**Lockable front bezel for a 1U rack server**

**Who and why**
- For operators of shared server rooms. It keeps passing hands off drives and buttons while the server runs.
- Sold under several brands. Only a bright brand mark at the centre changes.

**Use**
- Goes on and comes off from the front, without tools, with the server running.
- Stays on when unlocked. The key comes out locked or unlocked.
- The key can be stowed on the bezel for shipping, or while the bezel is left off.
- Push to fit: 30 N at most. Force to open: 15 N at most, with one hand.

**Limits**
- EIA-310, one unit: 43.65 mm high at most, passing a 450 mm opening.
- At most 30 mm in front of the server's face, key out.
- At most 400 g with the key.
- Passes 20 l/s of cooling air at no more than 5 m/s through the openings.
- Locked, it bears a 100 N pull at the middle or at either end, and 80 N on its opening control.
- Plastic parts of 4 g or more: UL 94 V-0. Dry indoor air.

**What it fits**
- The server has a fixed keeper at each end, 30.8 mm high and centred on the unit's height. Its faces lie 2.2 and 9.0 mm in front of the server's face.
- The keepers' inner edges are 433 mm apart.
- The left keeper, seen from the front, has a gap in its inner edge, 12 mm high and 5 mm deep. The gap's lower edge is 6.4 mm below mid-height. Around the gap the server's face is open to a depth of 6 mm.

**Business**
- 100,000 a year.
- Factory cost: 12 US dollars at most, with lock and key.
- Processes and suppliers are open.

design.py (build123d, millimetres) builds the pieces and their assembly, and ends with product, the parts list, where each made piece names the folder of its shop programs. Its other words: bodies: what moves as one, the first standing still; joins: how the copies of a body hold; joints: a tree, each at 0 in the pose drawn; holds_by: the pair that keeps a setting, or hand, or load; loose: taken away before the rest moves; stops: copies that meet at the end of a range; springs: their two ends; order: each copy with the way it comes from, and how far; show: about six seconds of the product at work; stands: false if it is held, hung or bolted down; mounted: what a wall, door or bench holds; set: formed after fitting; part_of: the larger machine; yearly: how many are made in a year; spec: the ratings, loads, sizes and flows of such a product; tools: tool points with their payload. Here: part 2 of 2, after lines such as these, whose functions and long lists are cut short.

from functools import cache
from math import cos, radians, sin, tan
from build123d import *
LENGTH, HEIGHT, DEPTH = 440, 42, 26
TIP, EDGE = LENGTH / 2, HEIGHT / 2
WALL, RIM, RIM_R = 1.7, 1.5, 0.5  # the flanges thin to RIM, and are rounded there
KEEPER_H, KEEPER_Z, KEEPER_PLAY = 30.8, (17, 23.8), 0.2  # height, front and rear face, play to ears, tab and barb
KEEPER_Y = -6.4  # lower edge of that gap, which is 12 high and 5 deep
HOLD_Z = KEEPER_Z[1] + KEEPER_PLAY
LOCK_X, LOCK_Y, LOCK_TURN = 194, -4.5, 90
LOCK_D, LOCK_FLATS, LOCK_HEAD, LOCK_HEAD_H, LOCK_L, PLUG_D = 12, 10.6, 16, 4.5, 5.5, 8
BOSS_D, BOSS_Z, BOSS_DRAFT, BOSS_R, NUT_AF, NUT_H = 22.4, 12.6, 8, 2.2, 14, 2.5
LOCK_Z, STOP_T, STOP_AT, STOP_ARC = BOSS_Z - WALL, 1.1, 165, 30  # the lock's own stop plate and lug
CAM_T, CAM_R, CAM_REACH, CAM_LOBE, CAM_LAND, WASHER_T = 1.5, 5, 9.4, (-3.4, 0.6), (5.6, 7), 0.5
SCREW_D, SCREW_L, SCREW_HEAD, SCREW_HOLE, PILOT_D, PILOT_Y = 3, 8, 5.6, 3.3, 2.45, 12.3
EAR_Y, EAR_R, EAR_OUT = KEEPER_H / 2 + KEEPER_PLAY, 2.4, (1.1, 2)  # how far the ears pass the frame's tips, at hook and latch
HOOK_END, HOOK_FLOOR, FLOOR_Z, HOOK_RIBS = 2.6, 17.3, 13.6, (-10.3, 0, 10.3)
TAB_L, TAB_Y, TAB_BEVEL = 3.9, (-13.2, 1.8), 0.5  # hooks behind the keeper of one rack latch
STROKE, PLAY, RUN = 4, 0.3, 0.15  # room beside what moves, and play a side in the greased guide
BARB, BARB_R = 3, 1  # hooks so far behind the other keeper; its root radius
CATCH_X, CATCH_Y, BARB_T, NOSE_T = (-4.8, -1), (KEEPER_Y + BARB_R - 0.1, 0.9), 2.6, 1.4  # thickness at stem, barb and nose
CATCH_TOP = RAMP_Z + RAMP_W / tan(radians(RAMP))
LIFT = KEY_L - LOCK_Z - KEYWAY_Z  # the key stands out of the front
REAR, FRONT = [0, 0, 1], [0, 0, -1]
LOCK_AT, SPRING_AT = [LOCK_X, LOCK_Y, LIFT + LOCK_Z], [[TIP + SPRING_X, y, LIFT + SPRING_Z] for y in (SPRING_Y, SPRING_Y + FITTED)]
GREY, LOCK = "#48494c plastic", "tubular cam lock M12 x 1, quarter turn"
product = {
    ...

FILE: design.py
    "pieces": {
        "Frame": {"folder": "frame", "material": "zinc", "finish": "#1f2022 paint"},
        "Badge": {"folder": "badge", "material": "ABS", "finish": "chrome", "set": True},
        "Hook end": {"folder": "hook_end", "material": "PC-ABS V0", "finish": GREY},
        "Latch housing": {"folder": "latch_housing", "material": "PC-ABS V0", "finish": GREY},
        "Latch slider": {"folder": "latch_slider", "material": "PA6-GF30 V0", "finish": "black plastic"},
        "Release button": {"folder": "release_button", "material": "PC-ABS V0", "finish": GREY},
        "Latch spring": {"folder": "latch_spring", "material": "spring steel", "finish": "zinc steel"},
        "Key holder": {"folder": "key_holder", "material": "PC-ABS V0", "finish": "black plastic"},
        "Cam": {"folder": "cam", "material": "steel DC01", "finish": "blackened steel"},
        "Lock barrel": {"bought": LOCK, "material": "zinc", "finish": "#2a2a2c paint", "grams": 6,
                        "threads": [{"male": True, "d": LOCK_D, "pitch": 1, "from": [0, 0, 0], "to": [0, 0, LOCK_L]}]},
        "Lock plug": {"bought": LOCK, "material": "zinc", "finish": "nickel", "grams": 4,
                      "threads": [{"male": False, "d": 3, "pitch": 0.5, "from": [0, 0, LOCK_L + STOP_T + CAM_T - 0.1], "to": [0, 0, LOCK_L + STOP_T - 4]}]},
        "Key": {"bought": "tubular key, sold with the cam lock", "material": "steel", "finish": "nickel", "grams": 6},
        "Lock nut": {"bought": "cam lock nut M12 x 1, 14 across flats", "material": "steel", "finish": "blackened steel", "grams": 1.1,
                     "threads": [{"male": False, "d": LOCK_D, "pitch": 1, "from": [0, 0, 0], "to": [0, 0, NUT_H]}]},
        "Cam washer": {"bought": "ISO7089 M3", "finish": "blackened steel"},
        "Cam screw": {"bought": "pan head screw M3 x 5, Torx T10 (ISO 14583), with a dry thread lock patch", "material": "steel", "finish": "blackened steel",
                      "grams": 0.6, "threads": [{"male": True, "d": 3, "pitch": 0.5, "from": [0, 0, 0], "to": [0, 0, -5]}]},
        "End screw": {"bought": "countersunk thread-forming screw for plastics 3 x 8, cross recess", "material": "steel", "finish": "blackened steel", "grams": 0.5,
                      "threads": [{"male": True, "d": SCREW_D, "pitch": -1.34, "from": [0, 0, (SCREW_D - SCREW_HEAD) / 2], "to": [0, 0, -SCREW_L]}]},
        "Holder screw": {"bought": "TAPPING 2.2x6.5", "finish": "blackened steel"},
    },
    "bodies": {"frame": ["Frame-1"], "slider": ["Latch slider-1", "Release button-1"],
               "plug": ["Lock plug-1", "Cam-1", "Cam washer-1", "Cam screw-1"], "key": ["Key-1"]},
    "joins": [["Badge-1", "Frame-1", "stake"]],
    "joints": [
        {"name": "latch", "type": "slide", "on": "frame", "moves": "slider", "at": SPRING_AT[0], "axis": [0, 1, 0], "range": [0, STROKE]},
        {"name": "lock", "type": "hinge", "on": "frame", "moves": "plug", "at": LOCK_AT, "axis": FRONT, "range": [0, LOCK_TURN],
         "holds_by": ["Lock plug-1", "Lock barrel-1"]},
        # the key also turns the plug by its lug, and comes out only at the two ends of the turn
        {"name": "key", "type": "slide", "on": "plug", "moves": "key", "at": LOCK_AT, "axis": FRONT, "range": [0, 8], "loose": True},
    ],
    "stops": [*[{"joint": "latch", "at": at, "between": ["Latch slider-1", "Latch housing-1"]} for at in (0, STROKE)],
              *[{"joint": "lock", "at": at, "between": ["Lock plug-1", "Lock barrel-1"]} for at in (0, LOCK_TURN)],
              {"joint": "key", "at": 0, "between": ["Key-1", "Lock plug-1"]}],
    "springs": [{"copy": "Latch spring-1", "from": ["slider", SPRING_AT[0]], "to": ["frame", SPRING_AT[1]]}],
    "order": [
        {"put": ["Frame-1"]},
        {"put": ["Badge-1"], "from": FRONT, "travel": 15},
        {"put": ["Lock barrel-1", "Lock plug-1"], "from": FRONT, "travel": 25},
        *[{"put": [copy], "from": REAR, "travel": 25} for copy in ("Lock nut-1", "Cam-1", "Cam washer-1", "Cam screw-1")],
        # the latch is stacked in the face-down frame: the button in the low end of its slot, the greased slider with the spring caged in it, the housing
        *[{"put": [copy], "from": REAR, "travel": 25} for copy in ("Release button-1", "Latch slider-1", "Latch spring-1", "Latch housing-1", "Hook end-1")],
        {"put": ["End screw-1", "End screw-3"], "from": [0, -1, 0], "travel": 15},
        {"put": ["End screw-2", "End screw-4"], "from": [0, 1, 0], "travel": 15},
        {"put": ["Key holder-1"], "from": REAR, "travel": 30},
        {"put": ["Holder screw-1", "Holder screw-2"], "from": REAR, "travel": 25},
        {"put": ["Key-1"], "from": FRONT, "travel": 15},
    ],
    "show": [{"move": {"latch": STROKE}, "seconds": 1}, {"move": {"latch": 0}, "seconds": 0.5}, {"move": {"lock": LOCK_TURN}, "seconds": 1.5},
             {"move": {"lock": 0}, "seconds": 1.5}, {"move": {"latch": STROKE}, "seconds": 1}, {"move": {"latch": 0}, "seconds": 0.5}],
    # the server's keepers hold the blocks by their ears, and the tab and the slider's barb against a pull
    "stands": False, "mounted": ["Hook end-1", "Latch housing-1"], "part_of": "1U rack server",

    "spec": {
        "size": [LENGTH + sum(EAR_OUT), HEIGHT, LIFT + CATCH_TOP], "grams": 310,  # with the key in
        "mates": [],  # the keepers have the server maker's own sizes
        "swap": {"pull": FRONT, "grip": "Frame-1", "release": "latch", "tools": False, "undo": []},  # it first swings about the tab
        "air": {"in": FRONT, "watts": 350, "rise": 20},  # the server's heat; the bezel has none
        "loads": [{"on": "Frame-1", "newtons": 100, "way": FRONT, "at": [0, -EDGE / 2, LIFT + WALL]},
                  {"on": "Hook end-1", "newtons": 100, "way": REAR, "at": [HOOK_END - TAB_L / 2 - TIP, sum(TAB_Y) / 2, LIFT + HOLD_Z]},
                  {"on": "Latch slider-1", "newtons": 100, "way": REAR, "at": [TIP + sum(CATCH_X) / 2, KEEPER_Y - BARB / 2, LIFT + HOLD_Z]},
                  {"on": "Latch housing-1", "newtons": 100, "way": [0, -1, 0], "at": [TIP + sum(CATCH_X) / 2, -EAR_Y, LIFT + sum(KEEPER_Z) / 2]},
                  {"joint": "latch", "newtons": 80}],
    },
}
